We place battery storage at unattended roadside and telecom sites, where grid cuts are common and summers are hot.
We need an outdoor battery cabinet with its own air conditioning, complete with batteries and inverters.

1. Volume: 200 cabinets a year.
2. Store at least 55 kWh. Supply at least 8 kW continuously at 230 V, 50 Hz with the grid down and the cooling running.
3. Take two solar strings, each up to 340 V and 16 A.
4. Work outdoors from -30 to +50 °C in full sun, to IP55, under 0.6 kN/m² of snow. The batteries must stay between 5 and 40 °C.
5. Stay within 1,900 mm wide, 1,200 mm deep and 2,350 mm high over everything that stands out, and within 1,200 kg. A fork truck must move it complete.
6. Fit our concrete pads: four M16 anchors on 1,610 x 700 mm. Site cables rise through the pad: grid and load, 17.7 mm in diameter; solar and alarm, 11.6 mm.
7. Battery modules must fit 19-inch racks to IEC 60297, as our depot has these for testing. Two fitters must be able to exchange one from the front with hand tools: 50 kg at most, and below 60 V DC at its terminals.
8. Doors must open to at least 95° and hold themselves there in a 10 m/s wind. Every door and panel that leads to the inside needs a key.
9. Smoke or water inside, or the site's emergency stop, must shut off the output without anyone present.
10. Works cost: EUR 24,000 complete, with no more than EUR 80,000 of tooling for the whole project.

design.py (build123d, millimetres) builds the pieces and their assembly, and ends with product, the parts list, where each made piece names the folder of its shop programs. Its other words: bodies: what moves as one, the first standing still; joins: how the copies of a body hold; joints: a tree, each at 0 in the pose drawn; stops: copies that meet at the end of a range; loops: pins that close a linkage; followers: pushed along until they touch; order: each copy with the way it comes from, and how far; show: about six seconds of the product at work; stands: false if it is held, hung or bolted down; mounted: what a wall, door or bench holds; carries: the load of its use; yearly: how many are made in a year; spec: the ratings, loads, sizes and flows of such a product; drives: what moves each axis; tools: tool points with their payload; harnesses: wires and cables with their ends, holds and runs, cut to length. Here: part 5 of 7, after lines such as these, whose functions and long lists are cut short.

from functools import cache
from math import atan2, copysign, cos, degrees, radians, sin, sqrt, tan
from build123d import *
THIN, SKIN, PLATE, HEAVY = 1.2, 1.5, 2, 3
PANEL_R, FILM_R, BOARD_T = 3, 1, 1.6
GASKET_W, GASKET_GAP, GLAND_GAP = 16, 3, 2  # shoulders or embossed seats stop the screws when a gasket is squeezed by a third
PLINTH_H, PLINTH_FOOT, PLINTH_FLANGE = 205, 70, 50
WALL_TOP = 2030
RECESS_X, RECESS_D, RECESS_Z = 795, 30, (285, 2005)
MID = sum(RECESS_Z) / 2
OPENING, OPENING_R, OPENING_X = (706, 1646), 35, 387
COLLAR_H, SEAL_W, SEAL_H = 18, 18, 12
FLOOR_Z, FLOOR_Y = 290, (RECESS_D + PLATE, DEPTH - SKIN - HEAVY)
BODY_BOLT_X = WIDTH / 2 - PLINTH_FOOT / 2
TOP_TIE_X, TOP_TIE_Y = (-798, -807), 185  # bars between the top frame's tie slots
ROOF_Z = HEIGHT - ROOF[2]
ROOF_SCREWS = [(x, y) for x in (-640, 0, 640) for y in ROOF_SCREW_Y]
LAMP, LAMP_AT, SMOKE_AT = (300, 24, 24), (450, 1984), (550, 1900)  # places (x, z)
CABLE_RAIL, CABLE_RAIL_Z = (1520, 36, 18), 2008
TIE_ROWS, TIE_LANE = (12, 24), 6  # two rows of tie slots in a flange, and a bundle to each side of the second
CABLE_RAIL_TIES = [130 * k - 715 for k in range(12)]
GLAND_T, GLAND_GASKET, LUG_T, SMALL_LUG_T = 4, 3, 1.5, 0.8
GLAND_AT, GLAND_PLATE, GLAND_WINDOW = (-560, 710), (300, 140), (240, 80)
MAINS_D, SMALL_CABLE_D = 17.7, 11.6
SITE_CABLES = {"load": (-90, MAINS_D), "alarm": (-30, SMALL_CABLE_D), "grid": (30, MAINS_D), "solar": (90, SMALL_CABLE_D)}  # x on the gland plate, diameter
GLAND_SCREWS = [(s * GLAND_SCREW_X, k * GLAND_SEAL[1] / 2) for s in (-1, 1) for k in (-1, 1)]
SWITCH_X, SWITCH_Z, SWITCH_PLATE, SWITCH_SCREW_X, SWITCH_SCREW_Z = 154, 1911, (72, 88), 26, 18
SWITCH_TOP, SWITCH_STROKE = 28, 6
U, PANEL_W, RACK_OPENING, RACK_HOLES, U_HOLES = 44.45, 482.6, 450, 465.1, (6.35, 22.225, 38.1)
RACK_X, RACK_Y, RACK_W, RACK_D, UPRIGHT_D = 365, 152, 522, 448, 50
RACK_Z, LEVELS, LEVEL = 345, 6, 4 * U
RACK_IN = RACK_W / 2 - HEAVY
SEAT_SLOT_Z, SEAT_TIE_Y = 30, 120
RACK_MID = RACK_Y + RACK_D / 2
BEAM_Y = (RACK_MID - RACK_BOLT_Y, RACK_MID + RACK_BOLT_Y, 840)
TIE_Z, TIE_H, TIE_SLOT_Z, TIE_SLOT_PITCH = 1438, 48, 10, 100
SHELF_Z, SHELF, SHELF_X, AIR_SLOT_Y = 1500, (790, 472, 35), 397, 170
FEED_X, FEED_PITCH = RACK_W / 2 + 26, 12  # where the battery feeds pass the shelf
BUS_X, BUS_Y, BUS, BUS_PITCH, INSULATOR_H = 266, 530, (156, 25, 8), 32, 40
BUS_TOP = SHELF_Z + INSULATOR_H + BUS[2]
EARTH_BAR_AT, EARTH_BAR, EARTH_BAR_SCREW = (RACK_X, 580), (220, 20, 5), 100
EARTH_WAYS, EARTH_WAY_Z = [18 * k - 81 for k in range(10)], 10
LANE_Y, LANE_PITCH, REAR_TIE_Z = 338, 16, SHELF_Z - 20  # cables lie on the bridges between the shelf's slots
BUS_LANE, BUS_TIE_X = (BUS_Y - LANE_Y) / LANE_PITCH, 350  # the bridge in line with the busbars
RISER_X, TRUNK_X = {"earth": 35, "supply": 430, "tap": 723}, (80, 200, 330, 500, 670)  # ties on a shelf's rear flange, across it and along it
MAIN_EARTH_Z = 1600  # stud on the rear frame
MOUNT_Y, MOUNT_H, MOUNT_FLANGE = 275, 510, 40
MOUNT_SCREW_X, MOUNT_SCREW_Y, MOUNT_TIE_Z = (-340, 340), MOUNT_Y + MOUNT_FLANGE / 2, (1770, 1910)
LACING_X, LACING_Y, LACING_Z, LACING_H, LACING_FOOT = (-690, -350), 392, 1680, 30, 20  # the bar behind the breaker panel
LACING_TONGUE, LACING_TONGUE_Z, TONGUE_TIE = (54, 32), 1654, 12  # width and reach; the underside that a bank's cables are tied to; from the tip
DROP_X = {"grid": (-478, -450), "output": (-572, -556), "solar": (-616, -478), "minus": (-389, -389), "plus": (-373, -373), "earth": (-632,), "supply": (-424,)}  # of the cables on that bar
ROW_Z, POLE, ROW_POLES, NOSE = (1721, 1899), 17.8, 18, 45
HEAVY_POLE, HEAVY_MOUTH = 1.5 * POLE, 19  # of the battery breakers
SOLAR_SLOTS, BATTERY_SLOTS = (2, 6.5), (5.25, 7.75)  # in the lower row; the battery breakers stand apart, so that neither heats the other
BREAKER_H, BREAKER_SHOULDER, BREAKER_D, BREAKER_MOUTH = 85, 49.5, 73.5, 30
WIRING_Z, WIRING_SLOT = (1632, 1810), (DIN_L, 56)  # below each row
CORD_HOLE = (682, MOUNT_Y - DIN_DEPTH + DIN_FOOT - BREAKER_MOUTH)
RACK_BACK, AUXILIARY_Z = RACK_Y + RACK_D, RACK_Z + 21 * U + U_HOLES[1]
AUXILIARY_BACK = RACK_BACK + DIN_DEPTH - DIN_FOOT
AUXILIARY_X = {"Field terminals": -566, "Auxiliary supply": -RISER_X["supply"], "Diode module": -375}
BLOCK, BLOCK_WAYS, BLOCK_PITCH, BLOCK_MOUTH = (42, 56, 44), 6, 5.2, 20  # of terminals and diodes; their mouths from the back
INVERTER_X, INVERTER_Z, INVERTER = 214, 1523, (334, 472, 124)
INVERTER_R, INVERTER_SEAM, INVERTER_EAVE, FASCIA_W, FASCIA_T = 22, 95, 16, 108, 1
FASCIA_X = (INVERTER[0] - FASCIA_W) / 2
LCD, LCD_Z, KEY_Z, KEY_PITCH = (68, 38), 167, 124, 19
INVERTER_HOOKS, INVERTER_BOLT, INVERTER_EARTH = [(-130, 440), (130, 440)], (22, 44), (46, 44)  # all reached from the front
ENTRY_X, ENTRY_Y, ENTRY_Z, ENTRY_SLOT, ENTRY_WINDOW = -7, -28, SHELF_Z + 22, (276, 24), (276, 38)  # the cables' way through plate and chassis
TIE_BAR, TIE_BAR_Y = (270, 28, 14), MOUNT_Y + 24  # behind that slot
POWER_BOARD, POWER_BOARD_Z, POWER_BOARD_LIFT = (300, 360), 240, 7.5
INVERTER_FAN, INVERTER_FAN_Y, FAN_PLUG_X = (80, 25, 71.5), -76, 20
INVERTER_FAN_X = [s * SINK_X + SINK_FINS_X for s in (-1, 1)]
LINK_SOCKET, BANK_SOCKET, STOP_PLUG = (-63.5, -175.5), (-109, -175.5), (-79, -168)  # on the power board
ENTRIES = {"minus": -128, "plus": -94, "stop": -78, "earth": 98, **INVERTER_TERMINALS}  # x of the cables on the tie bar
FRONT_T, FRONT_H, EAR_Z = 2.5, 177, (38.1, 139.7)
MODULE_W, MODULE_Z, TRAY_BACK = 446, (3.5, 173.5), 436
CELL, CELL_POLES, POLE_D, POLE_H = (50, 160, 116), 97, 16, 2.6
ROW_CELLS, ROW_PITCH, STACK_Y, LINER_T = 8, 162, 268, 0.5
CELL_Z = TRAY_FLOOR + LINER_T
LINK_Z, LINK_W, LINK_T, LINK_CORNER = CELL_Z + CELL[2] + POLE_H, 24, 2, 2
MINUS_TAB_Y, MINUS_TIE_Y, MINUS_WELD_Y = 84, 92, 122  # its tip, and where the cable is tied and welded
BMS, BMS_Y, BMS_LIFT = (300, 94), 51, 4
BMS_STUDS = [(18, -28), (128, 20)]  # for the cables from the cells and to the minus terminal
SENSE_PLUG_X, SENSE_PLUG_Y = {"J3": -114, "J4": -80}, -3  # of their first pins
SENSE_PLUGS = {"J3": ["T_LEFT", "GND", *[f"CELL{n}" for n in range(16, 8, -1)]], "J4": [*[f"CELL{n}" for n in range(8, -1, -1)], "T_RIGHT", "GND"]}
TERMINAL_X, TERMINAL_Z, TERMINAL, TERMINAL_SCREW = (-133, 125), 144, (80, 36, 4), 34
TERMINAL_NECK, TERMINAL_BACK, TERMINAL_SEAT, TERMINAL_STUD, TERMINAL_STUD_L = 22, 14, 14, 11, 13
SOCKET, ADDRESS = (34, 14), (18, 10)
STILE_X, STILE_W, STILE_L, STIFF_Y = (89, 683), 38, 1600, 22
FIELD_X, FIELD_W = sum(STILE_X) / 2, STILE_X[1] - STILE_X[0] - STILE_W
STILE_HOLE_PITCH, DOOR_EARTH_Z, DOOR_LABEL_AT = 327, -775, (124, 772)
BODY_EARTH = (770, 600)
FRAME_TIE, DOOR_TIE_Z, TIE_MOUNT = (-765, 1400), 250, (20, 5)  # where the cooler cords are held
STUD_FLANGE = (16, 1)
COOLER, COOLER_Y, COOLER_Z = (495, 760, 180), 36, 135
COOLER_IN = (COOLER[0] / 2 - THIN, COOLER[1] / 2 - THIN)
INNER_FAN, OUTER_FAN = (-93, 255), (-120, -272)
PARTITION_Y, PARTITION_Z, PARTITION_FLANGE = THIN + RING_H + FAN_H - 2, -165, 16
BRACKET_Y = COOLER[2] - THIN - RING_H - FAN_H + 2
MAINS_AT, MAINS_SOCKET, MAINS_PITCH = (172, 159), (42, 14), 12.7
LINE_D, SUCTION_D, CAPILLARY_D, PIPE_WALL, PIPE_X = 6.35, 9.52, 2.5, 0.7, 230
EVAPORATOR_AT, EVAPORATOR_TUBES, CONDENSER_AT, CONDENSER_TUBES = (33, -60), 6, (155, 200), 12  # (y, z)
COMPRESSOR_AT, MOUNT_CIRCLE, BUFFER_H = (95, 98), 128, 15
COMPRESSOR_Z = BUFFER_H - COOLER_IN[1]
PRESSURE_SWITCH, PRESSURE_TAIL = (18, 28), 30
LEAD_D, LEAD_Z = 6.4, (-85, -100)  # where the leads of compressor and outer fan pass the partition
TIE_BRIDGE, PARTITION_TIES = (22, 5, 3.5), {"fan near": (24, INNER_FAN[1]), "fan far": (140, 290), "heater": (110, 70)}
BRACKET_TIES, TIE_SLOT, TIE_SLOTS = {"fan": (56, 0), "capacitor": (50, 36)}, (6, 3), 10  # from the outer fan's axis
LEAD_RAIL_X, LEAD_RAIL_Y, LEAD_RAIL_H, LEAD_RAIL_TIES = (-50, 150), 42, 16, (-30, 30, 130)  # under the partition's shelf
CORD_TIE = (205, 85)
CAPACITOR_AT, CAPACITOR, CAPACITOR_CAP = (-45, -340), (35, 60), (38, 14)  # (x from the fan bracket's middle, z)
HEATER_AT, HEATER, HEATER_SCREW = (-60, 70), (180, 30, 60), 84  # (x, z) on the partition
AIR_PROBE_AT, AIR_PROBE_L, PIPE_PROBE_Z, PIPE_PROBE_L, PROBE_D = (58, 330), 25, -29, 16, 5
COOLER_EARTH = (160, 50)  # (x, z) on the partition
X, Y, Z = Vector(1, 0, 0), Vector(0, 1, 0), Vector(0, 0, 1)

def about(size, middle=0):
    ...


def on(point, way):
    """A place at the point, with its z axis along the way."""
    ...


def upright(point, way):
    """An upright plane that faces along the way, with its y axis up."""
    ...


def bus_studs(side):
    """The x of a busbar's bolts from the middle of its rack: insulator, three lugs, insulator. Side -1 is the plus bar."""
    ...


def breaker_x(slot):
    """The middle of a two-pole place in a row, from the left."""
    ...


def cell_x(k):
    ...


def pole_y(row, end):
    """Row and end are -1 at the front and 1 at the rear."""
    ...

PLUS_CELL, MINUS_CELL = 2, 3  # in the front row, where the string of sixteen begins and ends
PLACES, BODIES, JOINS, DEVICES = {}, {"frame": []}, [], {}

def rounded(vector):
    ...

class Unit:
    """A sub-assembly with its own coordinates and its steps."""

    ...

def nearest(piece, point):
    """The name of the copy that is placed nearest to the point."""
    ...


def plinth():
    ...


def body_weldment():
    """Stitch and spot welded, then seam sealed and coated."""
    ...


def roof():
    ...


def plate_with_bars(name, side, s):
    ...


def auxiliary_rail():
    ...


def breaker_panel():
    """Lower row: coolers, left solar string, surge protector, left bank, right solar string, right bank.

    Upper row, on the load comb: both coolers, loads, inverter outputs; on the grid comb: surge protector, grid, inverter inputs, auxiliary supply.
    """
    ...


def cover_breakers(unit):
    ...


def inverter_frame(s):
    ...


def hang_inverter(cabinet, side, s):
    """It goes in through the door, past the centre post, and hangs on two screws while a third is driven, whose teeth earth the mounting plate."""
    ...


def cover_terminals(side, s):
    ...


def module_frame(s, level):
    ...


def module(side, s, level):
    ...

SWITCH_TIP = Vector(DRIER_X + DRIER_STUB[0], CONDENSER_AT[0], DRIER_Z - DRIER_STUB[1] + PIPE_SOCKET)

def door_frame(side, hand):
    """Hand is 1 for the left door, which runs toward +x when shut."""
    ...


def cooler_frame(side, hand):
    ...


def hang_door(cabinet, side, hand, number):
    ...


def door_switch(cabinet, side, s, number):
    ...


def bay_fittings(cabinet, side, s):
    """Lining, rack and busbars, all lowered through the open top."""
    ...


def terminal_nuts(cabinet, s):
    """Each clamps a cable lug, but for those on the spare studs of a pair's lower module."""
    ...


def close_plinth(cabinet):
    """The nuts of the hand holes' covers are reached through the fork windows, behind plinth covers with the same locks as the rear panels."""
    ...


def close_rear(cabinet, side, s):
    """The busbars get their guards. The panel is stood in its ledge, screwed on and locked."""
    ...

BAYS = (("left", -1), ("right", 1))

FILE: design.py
def whole_cabinet():
    cabinet = Unit("cabinet")
    cabinet.steps += plinth().steps
    cabinet.fit(body_weldment(), Z * 50)
    cabinet.put("Floor sealant", [Pos(0, 0, FLOOR_Z)], "poured", glue=["Floor-1", "Front frame-1", "Rear frame-1", "Side wall-1", "Side wall-2"])
    for _, s in BAYS:
        cabinet.screw("Bolt M12x20", [(s * BODY_BOLT_X, y, PLINTH_H - HEAVY) for y in BEAM_Y[::2]], -Z, travel=PLINTH_H / 2, then=[X * s * PLINTH_FOOT])
    close_plinth(cabinet)
    entry = Vector(*GLAND_AT, FLOOR_Z + GLAND_GAP)
    cabinet.put("Gland gasket", [Pos(*GLAND_AT, FLOOR_Z)], Z * 40, glue=["Floor-1"])
    cabinet.put("Gland plate", [Pos(entry)], Z * 40)
    cabinet.screw("Gland screw", [entry + (x, y, -GLAND_GAP) for x, y in GLAND_SCREWS], Z)
    for x, d in SITE_CABLES.values():
        cabinet.screw("Cable gland" if d == MAINS_D else "Reduced cable gland", [entry + (x, 0, GLAND_T)], Z)
    for side, s in BAYS:
        bay_fittings(cabinet, side, s)
    cabinet.fit(breaker_panel(), Z * 560)
    cabinet.fit(plate_with_bars("right plate", *BAYS[1]), Z * 560)
    cabinet.screw("Screw M6x8", [(s * SHELF_X + x, MOUNT_SCREW_Y, SHELF_Z + PLATE) for _, s in BAYS for x in MOUNT_SCREW_X], Z, then=[Y * 50, Z * 600])
    cabinet.put("Earth bar", [Pos(-EARTH_BAR_AT[0], EARTH_BAR_AT[1], SHELF_Z)], Z * 20)
    cabinet.screw("Screw M6x12", [(x, EARTH_BAR_AT[1], SHELF_Z + EARTH_BAR[2]) for x in about(2 * EARTH_BAR_SCREW, -EARTH_BAR_AT[0])], Z)
    cabinet.fit(auxiliary_rail(), Y * 320)
    cabinet.screw("Screw M6x8", [(x, RACK_BACK + 1, AUXILIARY_Z) for x in about(RACK_HOLES, -RACK_X)], Y)
    for number, (side, s) in enumerate(BAYS, 1):
        door_switch(cabinet, side, s, number)
        cabinet.put("Cabinet lamp", [upright((s * LAMP_AT[0], FLOOR_Y[0], LAMP_AT[1]), Y)], [Y * 30, Z * -80, Y * -130], magnet=["Front frame-1"])
        cabinet.put("Door seal", [Pos(s * OPENING_X, RECESS_D - COLLAR_H, MID)], Y * -30, clamp=[f"Seal collar-{number}", f"Seal collar-{number + 2}"])
    cabinet.put("Tie mount", [upright((FRAME_TIE[0], FLOOR_Y[0], FRAME_TIE[1]), Y).location * Rot(0, 0, 90)], Y * 20, glue=["Front frame-1"])
    cabinet.put("Smoke detector", [on((SMOKE_AT[0], MOUNT_Y + PLATE, SMOKE_AT[1]), Y)], Y * 50, magnet=["Right mounting plate-1"])
    cabinet.put("Water sensor", [Pos(0, GLAND_AT[1], FLOOR_Z)], Z * 30)
    cabinet.screw("Screw M4x8", [(0, GLAND_AT[1], FLOOR_Z + 3)], Z)
    cabinet.put("Roof gasket", [Pos(0, 0, WALL_TOP + PLATE)], Z * 20, glue=["Top frame-1"])
    cabinet.fit(roof(), Z * 40)
    for row, out in ((ROOF_SCREWS[::2], -Y), (ROOF_SCREWS[1::2], Y)):
        cabinet.screw("Gasket screw", [(x, y, ROOF_Z) for x, y in row], -Z, travel=200, then=[X * 75, out * 120])
    cabinet.screw("Screw M6x8", [(x, MOUNT_SCREW_Y, SHELF_Z + MOUNT_H - PLATE) for x in about(2 * SHELF_X)], -Z, travel=80, then=[Y * 650])
    for side, s in BAYS:
        hang_inverter(cabinet, side, s)
        for level in range(LEVELS):
            cabinet.fit(module(side, s, level), Y * -620)
        ears = [RACK_Z + level * LEVEL + z for level in range(LEVELS) for z in EAR_Z]
        cabinet.screw("Screw M6x8", [(x, RACK_Y - FRONT_T, z) for x in about(RACK_HOLES, s * RACK_X) for z in ears], -Y)
    for number, (side, s) in enumerate(BAYS, 1):
        hang_door(cabinet, side, -s, number)
        terminal_nuts(cabinet, s)
    cabinet.screw("Flange nut M6", [(x, FLOOR_Y[0] + STUD_FLANGE[1] + LUG_T, BODY_EARTH[1]) for x in about(2 * BODY_EARTH[0])], Y)
    cabinet.screw("Flange nut M6", [(0, FLOOR_Y[1] - STUD_FLANGE[1] - LUG_T, MAIN_EARTH_Z)], -Y, then=[X * 120, Y * 100])
    cover_breakers(cabinet)
    for side, s in BAYS:
        cabinet.steps += cover_terminals(side, s).steps
        close_rear(cabinet, side, s)
    return cabinet


ORDER = whole_cabinet().steps


# Wiring
# Each module, 51.2 V 100 Ah: plus terminal <- plus lead <- 16 cells <- minus tab <- cell cable <- shunt, switch and 100 A fuse on the board <- terminal cable <- minus terminal
#   17 cell taps and two thermistors: two sense looms -> the board's J3 and J4
# Each bank, 51.2 V 105 A, 120 A when low: three pairs of modules -> jumpers and feeds -> busbars -> 50 mm2 silicone -> both poles of a 160 A breaker -> its inverter
#   In the inverter: J7 and J8 -> two fans, 12 V 0.25 A; J9 -> display, 5 V; J10 -> inverter link: RS485, clock and stop loop -> the other inverter
#   J11, RS485, takes the patch cords that chain the bank's modules by their J5; these are plugged in at commissioning
# Grid, 230 V 44 A: cable 3 x 16 -> 63 A breaker -> grid comb -> 32 A breakers -> surge protector, and by 6 mm2 each inverter's J3
# Loads, 230 V 44 A: each inverter's J4 -> 6 mm2 -> 32 A breaker -> load comb -> 63 A residual-current breaker -> cable 3 x 16; and 32 A breaker -> cooler comb
#   Off the grid, each inverter opens both grid poles and its relay K4 ties the output's neutral to earth
# Each cooler, 230 V 2.5 A: 10 A branch breaker -> door switch, closed by the shut door -> cord 3 x 1.5 -> terminal and 6.3 A fuse on its board
#   -> relay K1, inner fan 0.3 A; K2, outer fan 0.3 A; K3, compressor 1.6 A with its run capacitor; or K4, heater 2.2 A; each by its own lead
#   The high-pressure switch lies in line with the compressor's overload cut-out, under its terminal cover
#   Air and pipe probes, 5 V: their leads -> the controller's inputs J8 and J9
# Each lamp, 230 V 5 W: the same breaker -> the door switch's other contact, closed while the door is open
# Two solar strings, 120 to 380 V 18 A: cable 4 x 4 -> 25 A breakers -> 6 mm2 -> each inverter's J5
# Auxiliaries, 48 to 58 V 0.4 A, from whichever stands highest: either bank by a 2 A fused tap on each busbar, or grid -> 10 A breaker -> 48 V supply
#   -> diodes in both poles -> auxiliary loom -> exhaust fans, each with its thermostat; smoke and water sensors
#   The sensors' alarm contacts: the same loom -> field terminals 1 to 4 -> the site's alarm cable; on smoke, another contact starts both exhaust fans
# Stop loop, 12 V, closed to run: the right inverter's J12 -> smoke sensor -> water sensor -> field terminal 5 -> the site's emergency stop -> terminal 6 -> J12
# Earth bar: grid and load cables, surge protector, body, inverters and coolers; a strap from the body to each door; toothed screws to covers and plates

HARNESSES = []
FEED_D, CORD_D, SWITCH_WIRES_D = 8.8, 7.1, 6.4
JUMPER_L, STRAP_L, FAN_LOOP = 162, 295, 120
FEED_L = {1: (292, 250, 179, 179, 425), 3: (292, 240, 435), 5: (665,)}  # free lengths between the ties, by the level of the module
CORD_L = {"left": (136, 415, 290, 1060), "right": (136, 540, 425, 402, 332, 402, 315)}
TAIL_L, EARTH_TAIL_L = {"fork": 25, "breaker": 70, "rear": 60}, {"left": (154, 289, 125), "right": (141, 277, 146)}  # where a cord's cores part
SWITCH_L = {"left": (245, 142, 180, 185, *[132] * 4, 85), "right": (260, 142, 200, 195, *[132] * 6, 130)}
LAMP_L = {"left": (135,), "right": (132, 115)}
LEAD_L = {"inner fan": (84, 130, 150), "outer fan": (20, 160, 105, 435, 83, 110), "compressor": (425, 145), "heater": (83, 82, 105)}
PAIR_L = {"capacitor": (115, 100, 165), "air probe": (100,), "pipe probe": (65, 135, 95, 110), "pressure switch": (155,)}
COOLER_EARTH_L = 148
BATTERY_D, PAIR_D, CELL_CABLE_D, EARTH_D, LOOM_D, SENSE_D, SENSE_X = 11.6, 10.6, 7.6, 4.8, 8.2, 5, 100
MAIN_EARTH_D, CORD_EARTH_D, BRANCH_D, TAP_WIRE_D, SUPPLY_PAIR_D, DATA_D = 7.3, 3, 5.6, 2.8, 7, 3.8
LONG_PALM, LUG_CRANK = 2, 11  # a tube lug reaches further than a ring; on the power board it is bent up
CUT_LIST = {  # free lengths of the dressed harnesses, run by run
    "left fan lead": (100,),
    "right fan lead": (78,),
    "display lead": (230,),
    "terminal cable": (125,),
    "left inverter grid pair": (265, 254, 190, 100),
    "left inverter output pair": (277, 344, 236, 100),
    "left inverter solar pair": (237, 386, 200, 167, 100),
    "left bank plus cable": (278, 154),
    "left bank minus cable": (190, 366, 154),
    "left inverter plus cable": (301, 221, 105),
    "left inverter minus cable": (317, 208, 105),
    "left inverter earth": (303, 181, 121),
    "cell cable": (29, 167),
    "left sense loom": (184, 49, 117, 51, 22, 40, 52, 101, 102, 52, 40, 98, 151),
    "right sense loom": (334, 49, 117, 51, 22, 48, 45, 102, 102, 44, 48, 96, 150, 152),
    "right inverter grid pair": (278, 220, 200, 280, 218, 100),
    "right inverter output pair": (284, 329, 200, 280, 264, 100),
    "right inverter solar pair": (280, 256, 200, 280, 140, 255, 100),
    "right bank plus cable": (310, 200, 200, 298, 154),
    "right bank minus cable": (273, 230, 140, 210, 352, 154),
    "right inverter plus cable": (266, 268, 200, 354, 105),
    "right inverter minus cable": (270, 269, 105, 310, 105),
    "right inverter earth": (173, 240, 241, 268, 121),
    "auxiliary supply pair": (280, 354, 133),
    "auxiliary supply link": (140,),
    "inverter link": (142, 100, 100, 110, 165),
    "cooler link": (83,),
    "surge protector link": (83,),
    "surge protector earth": (384, 104),
    "body earth": (334, 376),
    "grid cable": (120, 1190, 60, 30, 544, 245),
    "load cable": (120, 1190, 60, 30, 544, 408),
    "solar cable": (120, 1190, 60, 345, 310, 153),
    "alarm cable": (120, 450, 221.5, 222, 30, 86),
    "auxiliary loom": (99, 89, 130, 120, 160, 120, 130, 170, 170, 219, 194, 94, 62, 205, 179, 155, 224, 150, 130, 130, 106, 130, 130, 145, 139, 133, 192, *[222] * 4, 236, 262, 104, 158, 158, 770, 835),
}


def lug(copy, at, out, axis, size="M8"):
    return {"on": copy, "by": f"ring {size}", "at": rounded(at), "out": rounded(out), "row": rounded(axis)}


def board_lug(pcb, ref, out, axis, size):
    return {"board": pcb, "ref": ref, "by": f"ring {size}", "out": rounded(out), "row": rounded(axis)}


def ferrules(copy, at, out, **words):
    return {"on": copy, "by": "ferrule", "at": rounded(at), "out": rounded(out), **words}


def poles(row, slot, up):
    """The upper (1) or lower (-1) terminals of a device on the breaker panel."""
    device = DEVICES[min((key for key in DEVICES if key[0] == ROW_Z[row]), key=lambda key: abs(key[1] - slot))]
    sunk = 10 * device.startswith("Battery")  # its wide mouths take the ferrules' collars
    return ferrules(device, (breaker_x(slot), CORD_HOLE[1], ROW_Z[row] + up * (BREAKER_H / 2 - sunk)), Z * up, row=[1, 0, 0], pitch=POLE)


def dc_poles(slot, up):
    """Minus and plus terminal of a battery breaker, for single cables."""
    return [poles(0, place, up) for place in about(HEAVY_POLE / (2 * POLE), slot)]


def rail_terminals(piece, up):
    """The upper (1) or lower (-1) terminals of a device on the auxiliary rail."""
    high, mouth, pitch = (BREAKER_H, BREAKER_MOUTH, POLE) if piece == "Auxiliary supply" else (BLOCK[1], BLOCK_MOUTH, BLOCK_PITCH)
    return ferrules(f"{piece}-1", (AUXILIARY_X[piece], AUXILIARY_BACK + mouth, AUXILIARY_Z + up * high / 2), Z * up, row=[1, 0, 0], pitch=pitch)


def behind_panel(end, y):
    """From a device's terminals back through the mounting plate."""
    x, front, z = end["at"]
    corner = Vector(x, front, min(ROW_Z, key=lambda row: abs(row - z))) + Vector(end["out"]) * (BREAKER_H / 2 + 36)
    return [corner, Vector(corner.X, y, corner.Z)]


def earth_way(way, out=-Y):
    return ferrules("Earth bar-1", Vector(EARTH_WAYS[way] - EARTH_BAR_AT[0], EARTH_BAR_AT[1], SHELF_Z + EARTH_WAY_Z) + out * 5, out)


def fork(at, along):
    return {"at": rounded(at), "along": rounded(along)}


def tie(copy, at, along):
    return {"tie": copy, **fork(at, along)}


def tape(copy, at, along):
    return {"by": "tape", "on": copy, **fork(at, along)}


def on_shelf(x, lane, d):
    return Vector(x, LANE_Y + lane * LANE_PITCH, SHELF_Z + d / 2)


def shelf_at(x):
    return "Left shelf-1" if x < 0 else "Right shelf-1"


def shelf_ties(places, lane, d):
    return [tie(shelf_at(x), on_shelf(x, lane, d), X) for x in places]


def flange_tie(x, along, d):
    """On the outside of a shelf's rear flange."""
    return tie(shelf_at(x), (x, RACK_MID + (SHELF[1] + d) / 2, REAR_TIE_Z), along)


def upright_ties(number, s, units, d):
    """Along a rack's left rear upright: each tie passes a hole, and goes round the edge."""
    return [tie(f"Right upright-{2 * number}", (s * RACK_X - RACK_OPENING / 2 - 2, RACK_BACK + d / 2, RACK_Z + k * U + U_HOLES[1]), Z) for k in units]


def entry_tie(number, s, name, d):
    """On the tie bar, just before a cable turns up into its inverter."""
    return tie(f"Tie bar-{number}", (s * INVERTER_X + ENTRIES[name], TIE_BAR_Y, SHELF_Z + PLATE + TIE_BAR[2] + d / 2), Y)


def under_tongue(end):
    """The last stretch of a bank's cable: tied under the lacing bar, and through the mounting plate to its breaker."""
    at = Vector(end["at"][0], LACING_Y - LACING_TONGUE[1] + TONGUE_TIE, LACING_TONGUE_Z - BATTERY_D / 2)
    return [at + Y * 55, tie("Lacing bar-1", at, Y), behind_panel(end, at.Y)[0]]


def laced(x, side, d):
    """Down past the lacing bar, tied to its front (-1) or back (1)."""
    at = Vector(x, LACING_Y - PLATE / 2 + side * (PLATE + d) / 2, LACING_Z)
    return [at + Z * (55 + 15 * side), tie("Lacing bar-1", at, Z), at - Z * 35]


def along_shelf_to_earth(way, d):
    """Down beside the plus bar and over the shelf; the wires of the first ways lie side by side."""
    (x, _, z), y = earth_way(way)["at"], 508 - 6 * way
    clip = Vector(-510, y, SHELF_Z + d / 2)
    return [(8 * way - 585, 465, SHELF_Z + 25), clip - X * 45, tape("Left shelf-1", clip, X), clip + X * 30, (x, y + 36, z)]


def dressed(name, ends, ways, after="@right door", owner="", cover=None, hanging=(), **conductors):
    """A harness that is bent by hand, but for a site cable and the sleeved ways that hang. Each way lists ends by name, holds, and the corners between them."""
    holds, runs, lengths = [], [], iter(CUT_LIST[name])
    for index, way in enumerate([*ways, *hanging]):
        via, corners = [], []
        for stop in way:
            if isinstance(stop, dict):
                holds += [stop] * (stop not in holds)
                stop = f"h{holds.index(stop) + 1}"
            if isinstance(stop, str):
                via, corners = [*via, next(lengths), *corners, stop] if via else [stop], []
            else:
                corners.append(rounded(stop))
        hangs = index >= len(ways)
        runs.append({"via": via, "dressed": not hangs and way[0] != "site", **({"cover": cover or "sleeve"} if cover or hangs else {})})
    holds = {f"h{number}": hold for number, hold in enumerate(holds, 1)}
    HARNESSES.append({"name": f"{owner} {name}".strip().capitalize(), "after": after, "ends": ends, "holds": holds, "runs": runs, **conductors})


def end_to_end(name, first, way, last, cores, amps=0, **words):
    """Cores: net and size of each wire, pin by pin."""
    wires = [[net, f"a.{pin}", f"b.{pin}", size, amps] for pin, (net, size) in enumerate(cores.items(), 1)]
    dressed(name, {"a": first, "b": last}, [["a", *way, "b"]], wires=wires, **words)


def route(first, stages, lengths):
    """Each stage lists the points on its way, then the hold or end that it reaches."""
    return [first] + [item for length, stage in zip(lengths, stages, strict=True) for item in (length, *stage)]


def single_wire(name, net, size, amps, ends, stages, lengths, holds=None, **words):
    HARNESSES.append({"name": name, "ends": dict(zip("ab", ends)), "holds": holds or {}, "runs": [route("a", stages, lengths)], "wires": [[net, "a.1", "b.1", size, amps]], **words})


def bank_cables(number, side, s, pole):
    """Pole 0 is plus, and runs up the left of the rack; pole 1 is minus, and runs up the right."""
    word, colour, k = ("Plus", "Minus")[pole], ("red", "blue")[pole], 2 * pole - 1
    net, size, x, seat = f"{side} bank {word.lower()}", f"25 mm2 {colour} flex", s * RACK_X, RACK_Y - FRONT_T - TERMINAL_SEAT
    after, lowest = f"@{side} door", LEVELS * (number - 1) + 1

    def terminal(level, up):
        at = (x + TERMINAL_X[pole] + up * TERMINAL_STUD, seat, RACK_Z + level * LEVEL + TERMINAL_Z)
        return f"{word} terminal-{lowest + level}", Vector(at)

    for pair, level in enumerate(range(1, LEVELS, 2)):
        upper, lower, feed = terminal(level, -1), terminal(level - 1, -1), terminal(level, 1)
        bow = rounded((upper[1] + lower[1]) / 2 - Y * 18)
        single_wire(f"{side.capitalize()} {word.lower()} jumper {pair + 1}", net, size, 17.5, (lug(*upper, -Z, -Y), lug(*lower, Z, -Y)), [[bow, "b"]], [JUMPER_L], after=after)

        beside, y, z = x + k * (RACK_IN + FEED_D / 2), RACK_MID + (1 - pair) * FEED_PITCH, feed[1].Z + 52
        ties = [(level + 1, RACK_MID - SEAT_TIE_Y, SEAT_SLOT_Z + 4, Y)] + [(n, y, SEAT_SLOT_Z, Z) for n in range(level + 2, LEVELS)]
        holds = {f"t{n}": tie(f"Module shelf-{lowest + n}", (beside, a, RACK_Z + n * LEVEL + MODULE_Z[0] + h), way) for n, a, h, way in ties if n < LEVELS}
        stud = Vector(x + bus_studs(k)[3 - pair], BUS_Y, BUS_TOP)
        hole = Vector(x + k * FEED_X, RACK_MID, SHELF_Z) + Vector(k * (-5, 8, -4)[pair], (7, 1, -7)[pair])
        stages = [[name] for name in holds] + [[rounded(hole - Z * 15), rounded(hole + Z * (15 + 12 * pair)), rounded(stud + Vector(0, -85, 5 + 14 * pair)), "b"]]
        stages[0][:0] = [[x + k * 175, seat - 8, z], [x + k * 250, seat - 6, z + 4], [x + k * 272, RACK_Y + 25, z + 6]]
        if not holds:
            stages[0].insert(3, [x + k * 274, y - 70, z - 5])
        bar = lug(f"Busbar-{2 * number - 1 + pole}", stud, -Y, Z)
        single_wire(f"{side.capitalize()} {word.lower()} feed {pair + 1}", net, size, 35, (lug(*feed, Z, -Y), bar), stages, FEED_L[level], holds, after=after)


def earth_strap(number, side, hand):
    leaf, (x, z) = Unit(side, door_frame(side, hand)), BODY_EARTH
    body = lug(f"Earth stud-{number}", (-hand * x, FLOOR_Y[0] + STUD_FLANGE[1], z), Vector(hand, 0, -1).normalized(), Y, "M6")
    stile = lug(f"Earth screw-{number}", leaf.point(hand * STILE_X[0], STIFF_Y, DOOR_EARTH_Z), Z, leaf.way(Y), "M6")
    way = [[-hand * 724, 30, z - 45], [-hand * 726, -14, z - 85], leaf.point(hand * 80, 40, DOOR_EARTH_Z + 80), "b"]
    single_wire(f"{side.capitalize()} door earth strap", "PE", "6 mm2 green-yellow flex", 0, (body, stile), [way], [STRAP_L], after=f"@{side} door")


def door_switch_branch(number, side, hand):
    """Ends, holds and runs from behind the breaker panel, up the mounting plate's edge and along the cable rail to switch and lamp."""
    s, r, lane = -hand, SWITCH_WIRES_D / 2, TIE_LANE * hand
    edge, rail_y = -SHELF_X - SHELF[0] / 2 - r, FLOOR_Y[0] + TIE_ROWS[1] + lane
    ends = {
        "switch": ferrules(f"Door switch-{number}", (s * SWITCH_X, FLOOR_Y[0] + 20, SWITCH_Z + SWITCH_TOP), Z, row=[1, 0, 0], pitch=8),
        "lamp": ferrules(f"Cabinet lamp-{number}", (s * (LAMP_AT[0] - LAMP[0] / 2), FLOOR_Y[0] + LAMP[2] / 2, LAMP_AT[1]), X * hand, row=[0, 1, 0], pitch=5),
    }
    plate = {f"plate {k}": {"tie": "Left mounting plate-1", "at": [edge, MOUNT_Y + TIE_ROWS[1] - lane, z + lane], "along": [0, 0, 1]} for k, z in enumerate(MOUNT_TIE_Z, 1)}
    plate["top"] = tie("Top frame-1", (TOP_TIE_X[number - 1], TOP_TIE_Y, WALL_TOP - r), Y)
    ties = [x for x in CABLE_RAIL_TIES if x < max(s * SWITCH_X, ends["lamp"]["at"][0])]
    rail = {f"rail {k}": {"tie": "Cable rail-1", "at": [x + lane, rail_y, CABLE_RAIL_Z - r], "along": [1, 0, 0]} for k, x in enumerate(ties, 1)}
    before = [name for name, x in zip(rail, ties) if x < s * SWITCH_X]
    stages = [[name] for name in (*plate, *before, "switch")]
    stages[0][:0] = [[-725, 340 - lane, 1645], [edge, 335 - lane, 1695]]
    stages[len(plate)].insert(0, [-785, rail_y + 20, CABLE_RAIL_Z - 8])
    to_lamp = [[name] for name in (*rail, "lamp") if name not in before]
    return ends, plate | rail, [route("rear", stages, SWITCH_L[side]), route(before[-1], to_lamp, LAMP_L[side])]


def cooler_cord(number, side, hand):
    """The left cord hangs in a loop; the right one follows the rack ties to the breaker panel."""
    leaf = Unit(side, door_frame(side, hand))
    u, z, lift = hand * FIELD_X - MAINS_AT[0], COOLER_Z + MAINS_AT[1], TIE_MOUNT[1] + CORD_D / 2
    hole = Vector(-CORD_HOLE[0] - hand * 7, CORD_HOLE[1], SHELF_Z)
    strip = Vector(-CORD_HOLE[0] - hand * 14, CORD_HOLE[1], SHELF_Z + 85)
    rise = [rounded(hole - Z * 15), rounded(hole + Z * 15), "strip"]
    holds = {"face": tie(f"Cooler face-{number}", leaf.point(hand * FIELD_X - CORD_TIE[0], COOLER_Y + CORD_D / 2, COOLER_Z + CORD_TIE[1]), Z)}
    stages = [[leaf.point(u - 8, 68, z - 24), "face"]]
    if hand > 0:
        holds["frame"] = tie("Tie mount-1", (FRAME_TIE[0], FLOOR_Y[0] + lift, FRAME_TIE[1]), Z)
        holds["shelf"] = tie("Left shelf-1", (FRAME_TIE[0], RACK_MID - (SHELF[1] + CORD_D) / 2, REAR_TIE_Z), Z)
        stages += [[leaf.point(140, 48, 195), leaf.point(80, 55, 178), [-722, 10, 1300], [-745, 48, 1330], "frame"], [[FRAME_TIE[0], 90, 1545], "shelf"]]
        stages.append([[-752, 150, 1345], [-775, 170, 1100], [-755, 195, 1050], [-713, 225, 1140], [-712, 240, 1325], *rise])
    else:
        holds["door"] = tie("Tie mount-2", leaf.point(-STILE_X[0], STIFF_Y + lift, DOOR_TIE_Z), leaf.way(X))
        stages.append([leaf.point(-540, 48, 200), leaf.point(-330, 48, 208), leaf.point(-180, 48, 228), "door"])
        for s, k in ((1, 1), (1, -1), (-1, 1), (-1, -1)):
            name, x = f"t{len(holds)}", s * RACK_X + 2 * k * TIE_SLOT_PITCH
            holds[name] = {"tie": f"Rack tie-{(s + 3) // 2}", "at": [x, RACK_Y - CORD_D / 2, TIE_Z + TIE_SLOT_Z + 6], "along": [1, 0, 0]}
            stages.append([name])
        stages[2][:0] = [[722, -5, 1425], [690, 110, 1450]]
        stages.append([[-665, 165, 1440], *rise])
    holds["fork"] = {"at": rounded(strip + Z * TAIL_L["fork"]), "along": [0, 0, 1]}
    holds["rear"] = {"at": [strip.X, MOUNT_Y + 20, WIRING_Z[0]], "along": [0, 1, 0]}
    tails = [route(start, [[end]], [TAIL_L[end]]) for start, end in (("strip", "fork"), ("fork", "breaker"), ("fork", "rear"))]
    under = Vector(DROP_X["earth"][0] - hand * LANE_PITCH / 2, LACING_Y - PLATE / 2, LACING_Z - LACING_H / 2 - (number - 0.5) * CORD_EARTH_D)
    holds["bar"] = tie("Lacing bar-1", under, X)
    *down, holds["clip"], corner, mouth = along_shelf_to_earth(number, CORD_EARTH_D)
    ways = {"bar": [(strip.X, under.Y, under.Z)], "clip": [under + X * 40, *down], "earth": [corner, mouth]}
    tails.append({"via": route("rear", [[*map(rounded, way), stop] for stop, way in ways.items()], EARTH_TAIL_L[side]), "dressed": True})
    switch_ends, switch_holds, switch_runs = door_switch_branch(number, side, hand)
    feed, live, light, neutral = (f"{side} {net}" for net in ("door switch L", "cooler L", "lamp L", "cooler N"))
    HARNESSES.append({
        "name": f"{side.capitalize()} cooler cord",
        "ends": {
            "cooler": ferrules(f"Mains terminal-{number}", leaf.point(u, COOLER_Y + 3, z), leaf.way(Y), row=leaf.way(-X), pitch=MAINS_PITCH),
            "strip": {"by": "strip", "at": rounded(strip), "along": [0, 0, 1]},
            "breaker": poles(0, number - 1, -1),
            "earth": earth_way(number),
            **switch_ends,
        },
        "holds": holds | switch_holds,
        "runs": [route("cooler", stages, CORD_L[side]), *tails, *switch_runs],
        "cables": [{"kind": "3x1.5 cable", "d": CORD_D, "from": "cooler", "to": "strip", "cores": [[live, "1", "1", "brown", 2.5], [neutral, "2", "2", "blue", 2.5], ["PE", "3", "3", "green-yellow", 0]]}],
        "wires": [
            [feed, "breaker.1", "switch.1", "1.5 mm2 black", 2.5],
            [live, "strip.1", "switch.2", "1.5 mm2 brown", 2.5],
            [neutral, "strip.2", "breaker.2", "1.5 mm2 blue", 2.5],
            ["PE", "strip.3", "earth.1", "1.5 mm2 green-yellow"],
            [light, "switch.3", "lamp.1", "1 mm2 grey", 0.03],
            [neutral, "breaker.2", "lamp.2", "1 mm2 blue", 0.03],
        ],
        "after": "@right door",
    })


def cooler_leads(number, side, hand):
    """Fans, compressor, heater and probes come with their leads, which plug into the back of the board."""
    unit, r = Unit(side, cooler_frame(side, hand)), LEAD_D / 2
    at, pcb = unit.point, f"Cooler board-{number}"
    (inner_x, inner_z), (outer_x, outer_z), (heater_x, heater_z) = INNER_FAN, OUTER_FAN, HEATER_AT
    terminal_box = Vector(COMPRESSOR_AT[0], COMPRESSOR_AT[1] - 20, COMPRESSOR_Z + 173)

    def taped(x, y, z, along, piece="Partition"):
        return {"by": "tape", "on": f"{piece}-{number}", "at": at(x, y, z), "along": unit.way(along)}

    def tied(piece, x, y, z):
        return tie(f"{piece}-{number}", at(x, y, z), unit.way(X))

    def on_bridge(name):
        x, z = PARTITION_TIES[name]
        return tied("Partition", x, PARTITION_Y - TIE_BRIDGE[2] - r, z)

    def on_bracket(name, y):
        x, z = BRACKET_TIES[name]
        return tied("Fan bracket", outer_x + x, BRACKET_Y + y, outer_z + z)

    def on_rail(x, off):
        return tied("Lead rail", x, LEAD_RAIL_Y + off, PARTITION_Z - LEAD_RAIL_H + 4)

    def through_seal(z, x):
        return [at(PIPE_X, PARTITION_Y + 14, z), at(PIPE_X, PARTITION_Y - 22, z), at(x, 50, z + 45), "wall"]

    def leaves(copy, start, out=X):
        return {"on": copy, "by": "lead", "at": at(*start), "out": unit.way(out)}

    def plug(ref):
        return {"board": pcb, "ref": ref, "out": unit.way(Y), "fitted_in_place": True, "keyed": "by coding keys and colour"}

    def lead(name, ends, holds, stages, lengths, **conductors):
        HARNESSES.append({"name": f"{side.capitalize()} {name} lead", "after": f"Patch screw M6x8-{3 * number}", "ends": dict(zip("ab", ends)), "holds": holds, "runs": [route("a", stages, lengths)], **conductors})

    def mains_lead(name, start, ref, amps, holds, stages):
        live = "L_" + name.upper().replace(" ", "_")
        cores = [[live, "1", "1", "brown", amps], ["N", "2", "2", "blue", amps], ["PE", "3", "3", "green-yellow", 0]]
        lead(name, (start, plug(ref)), holds, stages, LEAD_L[name], cables=[{"kind": "3x0.75 cable", "d": LEAD_D, "from": "a", "to": "b", "cores": cores}])

    def pair(name, ends, nets, sizes, amps, holds, stages):
        wires = [[net, f"a.{pin}", f"b.{pin}", size, amps] for pin, net, size in zip("12", nets, sizes)]
        lead(name, ends, holds, stages, PAIR_L[name], wires=wires)

    motor = leaves(f"Fan motor-{2 * number}", (inner_x + 36, PARTITION_Y - PLATE - r, inner_z))
    holds = {name: on_bridge(f"fan {name}") for name in ("near", "far")}
    mains_lead("inner fan", motor, "J4", 0.3, holds, [["near"], ["far"], [at(200, 72, 272), "b"]])
    motor = leaves(f"Fan motor-{2 * number - 1}", (outer_x + 36, BRACKET_Y + r, outer_z))
    holds = {"bracket": on_bracket("fan", r) | {"after": f"Patch bolt M4x8-{4 * number}"}}  # tied before the compressor stands beside it
    holds |= {name: on_rail(x, r) for name, x in zip(("near", "shelf"), LEAD_RAIL_TIES[1:])}
    holds |= {name: taped(226, PARTITION_Y - r, z, Z) for name, z in (("wall", 60), ("upper", 140))}
    stages = [["bracket"], ["near"], ["shelf"], [at(205, 70, -185), at(232, 112, -140), *through_seal(LEAD_Z[1], 238)], ["upper"], [at(228, 78, 190), "b"]]
    mains_lead("outer fan", motor, "J5", 0.3, holds, stages)
    stages = [[at(185, 84, -190), at(208, 108, -135), *through_seal(LEAD_Z[0], 218)], [at(208, 78, 165), "b"]]
    mains_lead("compressor", leaves(f"Compressor-{number}", terminal_box + X * 22), "J6", 1.6, {"wall": taped(208, PARTITION_Y - r, 80, Z)}, stages)
    heater = leaves(f"Cabinet heater-{number}", (heater_x + HEATER[0] / 2, PARTITION_Y - 15, heater_z))
    holds = {"wall": on_bridge("heater"), "upper": taped(172, PARTITION_Y - r, 112, (X + 2 * Z).normalized())}
    mains_lead("heater", heater, "J7", 2.2, holds, [["wall"], ["upper"], [at(198, 76, 160), "b"]])

    cap = (outer_x + CAPACITOR_AT[0], BRACKET_Y - PLATE - CAPACITOR[1] - CAPACITOR_CAP[1] / 2, CAPACITOR_AT[1] + CAPACITOR_CAP[0] / 2)
    holds = {"near": on_rail(LEAD_RAIL_TIES[0], 2.2), "far": on_bracket("capacitor", -PLATE - 2.2)}
    ends = (leaves(f"Compressor-{number}", terminal_box - X * 22, -X), leaves(f"Run capacitor-{number}", cap, Z))
    pair("capacitor", ends, (f"{side} start winding", "N"), ("0.75 mm2 red", "0.75 mm2 blue"), 1, holds, [["near"], ["far"], ["b"]])
    tip, box = SWITCH_TIP - Z * (PRESSURE_TAIL + PRESSURE_SWITCH[1]), terminal_box + (-22, 10, 0)
    ends = (leaves(f"Pressure switch-{number}", tip, -Z), leaves(f"Compressor-{number}", box, -X))
    pair("pressure switch", ends, ("L_COMPRESSOR", f"{side} compressor common"), ["0.75 mm2 black silicone"] * 2, 1.6, {}, [[at(tip.X, 130, box.Z + 25), "b"]])
    probe = leaves(f"Air probe-{number}", (AIR_PROBE_AT[0], PARTITION_Y - 2 * PROBE_D, AIR_PROBE_AT[1] - AIR_PROBE_L / 2), -Z)
    pair("air probe", (probe, plug("J8")), ("T_AIR_IN", "GND"), ["AWG26 black"] * 2, 0.001, {}, [[at(60, 62, 280), "b"]])
    probe = leaves(f"Pipe probe-{number}", (PIPE_X + (SUCTION_D + PROBE_D) / 2, EVAPORATOR_AT[0], PIPE_PROBE_Z + PIPE_PROBE_L / 2), Z)
    holds = {"side": taped(COOLER_IN[0] - 1, EVAPORATOR_AT[0] + 5, 40, Z, "Cooler chassis"), "near": taped(192, PARTITION_Y - 1, 128, X), "far": taped(100, PARTITION_Y - 1, 128, X)}
    pair("pipe probe", (probe, plug("J9")), ("T_COIL_IN", "GND"), ["AWG26 white"] * 2, 0.001, holds, [["side"], [at(232, 55, 110), "near"], ["far"], [at(62, 62, 145), "b"]])
    ring = lug(f"Cooler earth screw-{number}", at(COOLER_EARTH[0], PARTITION_Y, COOLER_EARTH[1]), unit.way(X), unit.way(-Y), "M4")
    ends = (ring, {"board": pcb, "ref": "J10", "out": unit.way(Y)})
    lead("cooler earth", ends, {}, [[at(192, 70, 65), at(188, 50, 120), "b"]], [COOLER_EARTH_L], wires=[["PE", "a.1", "b.1", "1.5 mm2 green-yellow"]])

def module_wiring(side, s, level):
    """Cable and taps are welded by ultrasound to tab and links, before these go onto the cells. A thermistor, potted onto a cell, tips each loom."""
    unit, top = Unit(f"{side} module {level + 1}", module_frame(s, level)), CELL_Z + CELL[2]
    at, way = unit.point, unit.way
    pcb, words = nearest("Management board", at(0, 0, 0)), {"owner": unit.name, "after": nearest("White rating plate", at(0, 0, top))}
    cable, r = "16 mm2 black silicone", CELL_CABLE_D / 2
    cell_riser, terminal_riser = ((x - r, BMS_Y + y + r) for x, y in BMS_STUDS)
    cell_stud, terminal_stud = (board_lug(pcb, ref, way(Z), way(Y), "M5") for ref in ("J1", "J2"))  # right-angle lugs

    def weld(piece, x, y, z, out):
        return {"on": nearest(piece, at(x, y, z) if "link" in piece else at(x, y, 0)), "by": "weld", "at": at(x, y, z), "out": way(out)}

    x, z = cell_x(MINUS_CELL), LINK_Z + LINK_T + r
    tab = weld("Minus tab", x, MINUS_WELD_Y, z, -Y)
    end_to_end("cell cable", tab, [tie(tab["on"], at(x, MINUS_TIE_Y, z), way(Y)), at(x, 68, z), at(*cell_riser, z)], cell_stud, {"GND": cable}, 50, **words)
    terminal = lug(nearest("Minus terminal", at(0, 0, TERMINAL_Z)), at(TERMINAL_X[1], TERMINAL_BACK, TERMINAL_Z - LONG_PALM), way(-Z), way(Y))
    end_to_end("terminal cable", terminal, [at(TERMINAL_X[1], TERMINAL_BACK + r, 100), at(*terminal_riser, 65)], terminal_stud, {"TERMINAL": cable}, 50, **words)

    string = [(-1, k) for k in range(MINUS_CELL, ROW_CELLS)] + [(1, k) for k in reversed(range(ROW_CELLS))] + [(-1, k) for k in range(MINUS_CELL)]
    taps = {"CELL0": ("Minus tab", -1, MINUS_CELL, -1)}
    for n, ((row, k), following) in enumerate(zip(string, [*string[1:], None]), 1):
        piece = "Plus lead" if not following else "Cell link" if following[0] == row else "Row link"
        taps[f"CELL{n}"] = (piece, row, k, 1 if k % 2 else -1)
    for (ref, nets), (hand, sign) in zip(SENSE_PLUGS.items(), BAYS):
        x, low, high = sign * SENSE_X, top + SENSE_D / 2, LINK_Z + 10
        forks = {(row, end): (x, pole_y(row, end) - 24 * end - 12) for row in (-1, 1) for end in (-1, 1)}
        holds = {key: fork(at(*p, high), way(Y)) if key == (1, -1) else tape(nearest("Cell", at(*p, 0)), at(*p, low), way(Y)) for key, p in forks.items()}
        first, second, third, last = holds.values()
        rise = [at(SENSE_PLUG_X[ref] + 12, BMS_Y + SENSE_PLUG_Y, 65), *[at(70, BMS_Y, 65)] * (sign > 0), at(x + 16 * sign, 95, 90), at(x + 16 * sign, 95, low), at(x, 122, low)]
        ways = [["plug", *rise, first, second, at(x, 208, low), at(x, 220, high), third, at(x, 324, high), at(x, 348, low), last, "probe"]]
        ends = {"plug": {"board": pcb, "ref": ref}, "probe": {"on": last["on"], "by": "mould", "at": at(x, pole_y(1, 1) - 14, low), "out": way(-Y)}}
        for net in (net for net in nets if net in taps):
            piece, row, k, end = taps[net]
            lane = pole_y(row, end) - end * (19 + abs(cell_x(k) - x) / 20)
            ends[net] = weld(piece, cell_x(k), pole_y(row, end) - 7 * end, LINK_Z + LINK_T + 0.7, Y * -end)
            ways.append([holds[row, end], at(x + copysign(3, cell_x(k) - x), lane, high if holds[row, end] is third else low), at(cell_x(k), lane, LINK_Z + 3), net])
        thermistor = iter(("probe.1", "probe.2"))
        wires = [[net, f"plug.{pin}", f"{net}.1" if net in taps else next(thermistor), f"AWG26 {'red' if net in taps else 'black'}", 0.1] for pin, net in enumerate(nets, 1)]
        dressed(f"{hand} sense loom", ends, ways, wires=wires, **words)


def inverter_leads(number, side, s):
    at, pcb = Unit(side, inverter_frame(s)).point, f"Power board-{number}"
    words = {"owner": f"{side} inverter", "after": f"Inverter fan-{2 * number}"}
    for (hand, k), ref, x in zip(BAYS, ("J7", "J8"), INVERTER_FAN_X):
        z = INVERTER[1] - INVERTER_EAVE - INVERTER_FAN[1] / 2
        start = at(x - k * INVERTER_FAN[0] / 2, INVERTER_FAN_Y, z)
        fan_end = {"on": nearest("Inverter fan", start), "by": "lead", "at": start, "out": [-k, 0, 0]}
        end_to_end(f"{hand} fan lead", fan_end, [at(k * FAN_PLUG_X, INVERTER_FAN_Y, z)], {"board": pcb, "ref": ref}, {"+12V": "AWG24 red", "FANS_RETURN": "AWG24 black"}, 0.25, **words)
    y = THIN - INVERTER[2] + 6
    display = {"on": f"Inverter display-{number}", "by": "JST XH 4", "at": at(FASCIA_X - 42, y, LCD_Z), "out": [-1, 0, 0], "row": [0, 0, 1]}
    cores = {"+5V": "AWG26 red", "GND": "AWG26 black", "DISPLAY_TX": "AWG26 yellow", "DISPLAY_RX": "AWG26 white"}
    end_to_end("display lead", display, [at(-20, y, LCD_Z), at(-20, -70, LCD_Z + 30), at(30, -55, LCD_Z + 35)], {"board": pcb, "ref": "J9"}, cores, 0.06, **words)


def inverter_cables(number, side, s):
    """They drop from the breakers to the shelves, follow their lanes, and rise into the inverter from behind."""
    x, pcb, d = s * INVERTER_X, f"Power board-{number}", BATTERY_D
    red, blue, brown, thin_blue = "50 mm2 red silicone", "50 mm2 blue silicone", "6 mm2 brown flex", "6 mm2 blue flex"
    lines = {
        "grid": ("J3", poles(1, 5 + number, -1), {"GRID_L": brown, "GRID_N": thin_blue}, 22),
        "output": ("J4", poles(1, 1 + number, -1), {"OUTPUT_L": brown, "N": thin_blue}, 22),
        "solar": ("J5", poles(0, SOLAR_SLOTS[number - 1], 1), {"SOLAR_MINUS": "6 mm2 black flex", "SOLAR_PLUS": "6 mm2 red flex"}, 18),
    }
    for lane, (name, (ref, source, cores, amps)) in enumerate(lines.items(), 5 * (number - 1)):
        foot, entry = on_shelf(DROP_X[name][number - 1], lane, PAIR_D), x + ENTRIES[name]
        ties = shelf_ties([a for a in (-400, -200, 80, 220) if a < entry - 90], lane, PAIR_D)
        drop = [*behind_panel(source, (298, 375)[number - 1] if name == "solar" else 330), *laced(foot.X, s, PAIR_D), foot]
        rise = [on_shelf(entry - 70, lane, PAIR_D), (entry, foot.Y, ENTRY_Z), entry_tie(number, s, name, PAIR_D), (entry, MOUNT_Y - 22, ENTRY_Z)]
        end_to_end(f"{side} inverter {name} pair", source, drop + ties + rise, {"board": pcb, "ref": ref, "out": [0, 0, -1]}, cores, amps, cover="sleeve")

    plus_bar, minus_bar = (lug(f"Busbar-{2 * number - (k < 0)}", (s * RACK_X + bus_studs(k)[4] - k * LONG_PALM, BUS_Y, BUS_TOP), X * -k, Z) for k in (-1, 1))
    plus_stud, minus_stud = (board_lug(pcb, ref, -Z.rotate(Axis.X, -LUG_CRANK), -Y, "M8") for ref in ("J1", "J2"))
    plus_x, minus_x, slot = x + ENTRIES["plus"], x + ENTRIES["minus"], BATTERY_SLOTS[number - 1]
    (minus_in, plus_in), (minus_out, plus_out) = dc_poles(slot, -1), dc_poles(slot, 1)
    minus_column, plus_column, level, front = minus_in["at"][0], plus_in["at"][0], BUS_TOP + d / 2, MOUNT_Y - 29
    minus, plus = ([*behind_panel(end, 340 - 20 * number), *laced(DROP_X[pole][number - 1], s, d)] for pole, end in (("minus", minus_out), ("plus", plus_out)))
    if s < 0:
        bank_plus = [(plus_column + 25, BUS_Y, level), (plus_column, BUS_Y - 30, LACING_TONGUE_Z - d / 2)]
        clip = on_shelf(-BUS_TIE_X, BUS_LANE, d)
        bank_minus = [(-270, BUS_Y, level), clip + X * 25, *shelf_ties([clip.X], BUS_LANE, d), clip - X * 20, (-405, BUS_Y, level - 28), (-455, BUS_Y, level - 28), (minus_column, 440, level - 12)]
        minus.insert(2, (minus_column + 25, 335, LACING_Z + 50))
        plus.insert(2, (plus_column + 25, 325, LACING_Z + 65))
        plus += [(plus_x, 350, ENTRY_Z)]
        minus += [(minus_x, 340, ENTRY_Z)]
    else:
        bank_plus = [(275, BUS_Y, level), on_shelf(275, 9, d) + Z * 25, on_shelf(200, 9, d), *shelf_ties((100, -100, -300), 9, d), on_shelf(plus_column, 9, d)]
        bank_minus = [(460, BUS_Y, level), on_shelf(390, 10, d), *shelf_ties((300, 70, -70, -280), 10, d), on_shelf(minus_column, 10, d)]
        plus_foot, minus_foot = on_shelf(DROP_X["plus"][1], 8, d), on_shelf(DROP_X["minus"][1], 4, d)
        plus += [plus_foot, *shelf_ties((-280, -80), 8, d), on_shelf(30, 8, d), (plus_x, plus_foot.Y, ENTRY_Z)]
        minus += [minus_foot, *shelf_ties((-280, -175), 4, d), on_shelf(-150, 4, d), (-45, minus_foot.Y, ENTRY_Z), (minus_x, 335, ENTRY_Z)]
    for pole, bar, way, line, size in (("plus", plus_bar, bank_plus, plus_in, red), ("minus", minus_bar, bank_minus, minus_in, blue)):
        end_to_end(f"{side} bank {pole} cable", bar, way + under_tongue(line), line, {f"{side} bank {pole}": size}, 120)
    end_to_end(f"{side} inverter plus cable", plus_out, [*plus, entry_tie(number, s, "plus", d), (plus_x, front, ENTRY_Z)], plus_stud, {"BATTERY": red}, 120)
    end_to_end(f"{side} inverter minus cable", minus_out, [*minus, entry_tie(number, s, "minus", d), (minus_x, front, ENTRY_Z)], minus_stud, {"GND": blue}, 120)

    seat, entry, over = Vector(x + INVERTER_EARTH[0], MOUNT_Y - SKIN, INVERTER_Z + INVERTER_EARTH[1]), x + ENTRIES["earth"], ENTRY_Z + 16
    if s < 0:
        bar = earth_way(8)
        mouth, foot = Vector(bar["at"]), on_shelf(-250, 3, EARTH_D)
        way = [mouth - Y * 50, (mouth.X, 505, over), (mouth.X, foot.Y, over), foot, *shelf_ties([-200], 3, EARTH_D), foot + X * 80, (entry, foot.Y, over), (entry, 350, over)]
    else:
        y, z = EARTH_BAR_AT[1] + 25, SHELF_Z + EARTH_D / 2
        bar, clips = earth_way(9, Y), [tape(f"{hand.capitalize()} shelf-1", (k * 120, y, z), X) for hand, k in BAYS]
        way = [Vector(bar["at"]) + Y * 20, *clips, (entry, y, z), tape("Right shelf-1", (entry, BUS_Y + 20, z), Y), (entry, BUS_Y, z), (entry, 500, over), (entry, 420, over)]
    held = entry_tie(number, s, "earth", EARTH_D)
    way += [Vector(held["at"]) + Y * 22, held, (entry, MOUNT_Y - 24, ENTRY_Z), (entry, MOUNT_Y - 8, seat.Z)]
    end_to_end(f"{side} inverter earth", bar, way, lug(f"Inverter earth screw-{number}", seat, X, -Y, "M6"), {"PE": "6 mm2 green-yellow flex"})


def inverter_link():
    """A patch cord under both inverters, by which they keep in step, share the load and stop together."""
    r, lane, socket_y = DATA_D / 2, RACK_MID - AIR_SLOT_Y, MOUNT_Y - POWER_BOARD_LIFT - BOARD_T - SOCKET[1] / 2
    left, right = ([(x, socket_y, SHELF_Z + r), (x, lane, SHELF_Z + r)] for x in about(2 * INVERTER_X, LINK_SOCKET[0]))
    clips = [tape(shelf_at(x), (x, lane, SHELF_Z + r), X) for x in (-230, -130, -30, 80)]
    ends = {side: {"board": f"Power board-{number}", "ref": "J10", "out": [0, 0, -1]} for number, (side, _) in enumerate(BAYS, 1)}
    dressed("inverter link", ends, [["left", *left, *clips, *right[::-1], "right"]], cables=[{"kind": "Cat6 slim patch cord", "d": DATA_D, "from": "left", "to": "right", "amps": 0.05}])


def panel_links():
    for name, slot, bus, amps in (("cooler", 0, "load", 5), ("surge protector", 4, "grid", 0)):
        bow = (breaker_x(slot), CORD_HOLE[1] + 4, sum(ROW_Z) / 2)
        end_to_end(f"{name} link", poles(1, slot, -1), [bow], poles(0, slot, 1), {f"{bus} L": "6 mm2 brown flex", f"{bus} N": "6 mm2 blue flex"}, amps)
    earth, protector = {"PE": "16 mm2 green-yellow flex"}, poles(0, 3.5, -1)
    end_to_end("surge protector earth", protector, behind_panel(protector, 320) + along_shelf_to_earth(0, MAIN_EARTH_D), earth_way(0), earth)
    seat, mouth = Vector(0, FLOOR_Y[1] - STUD_FLANGE[1], MAIN_EARTH_Z), Vector(earth_way(7, Y)["at"])
    edge = Vector(-RISER_X["earth"] - LANE_PITCH / 2, RACK_MID + (SHELF[1] + MAIN_EARTH_D) / 2, REAR_TIE_Z - 11)
    way = [mouth + Y * 50, (mouth.X + 30, mouth.Y + 50, edge.Z), edge - X * 160, tie("Left shelf-1", edge, X), (0, edge.Y, edge.Z), seat + (0, -5, -80)]
    end_to_end("body earth", earth_way(7, Y), way, lug(nearest("Earth stud", seat), seat, -Z, -Y, "M6"), earth)
    source, held = poles(1, 8, -1), flange_tie(-RISER_X["supply"], Z, SUPPLY_PAIR_D)
    way = [*behind_panel(source, 330), *laced(*DROP_X["supply"], 1, SUPPLY_PAIR_D), Vector(held["at"]) + Z * 90, held]
    end_to_end("auxiliary supply pair", source, way, rail_terminals("Auxiliary supply", 1), {"auxiliary L": "1.5 mm2 brown", "auxiliary N": "1.5 mm2 blue"}, 0.2, cover="sleeve")
    ends = [rail_terminals(piece, -1) for piece in ("Auxiliary supply", "Diode module")]
    bow = [(*end["at"][:2], AUXILIARY_Z - BREAKER_H) for end in ends]
    end_to_end("auxiliary supply link", ends[0], bow, ends[1], {"supply minus": "0.75 mm2 blue", "supply plus": "0.75 mm2 red"}, 0.4)


def through_gland(name):
    """The open end of a site cable in the plinth, and its way up through its gland."""
    offset, d = SITE_CABLES[name]
    below = Vector(GLAND_AT[0] + offset, GLAND_AT[1], FLOOR_Z - 100)
    seal = {"by": nearest("Cable gland" if d == MAINS_D else "Reduced cable gland", below), **fork(below + Z * 120, Z)}
    return {"site": {"by": "open", "at": rounded(below), "out": [0, 0, 1]}}, ["site", seal, below + Z * 260]
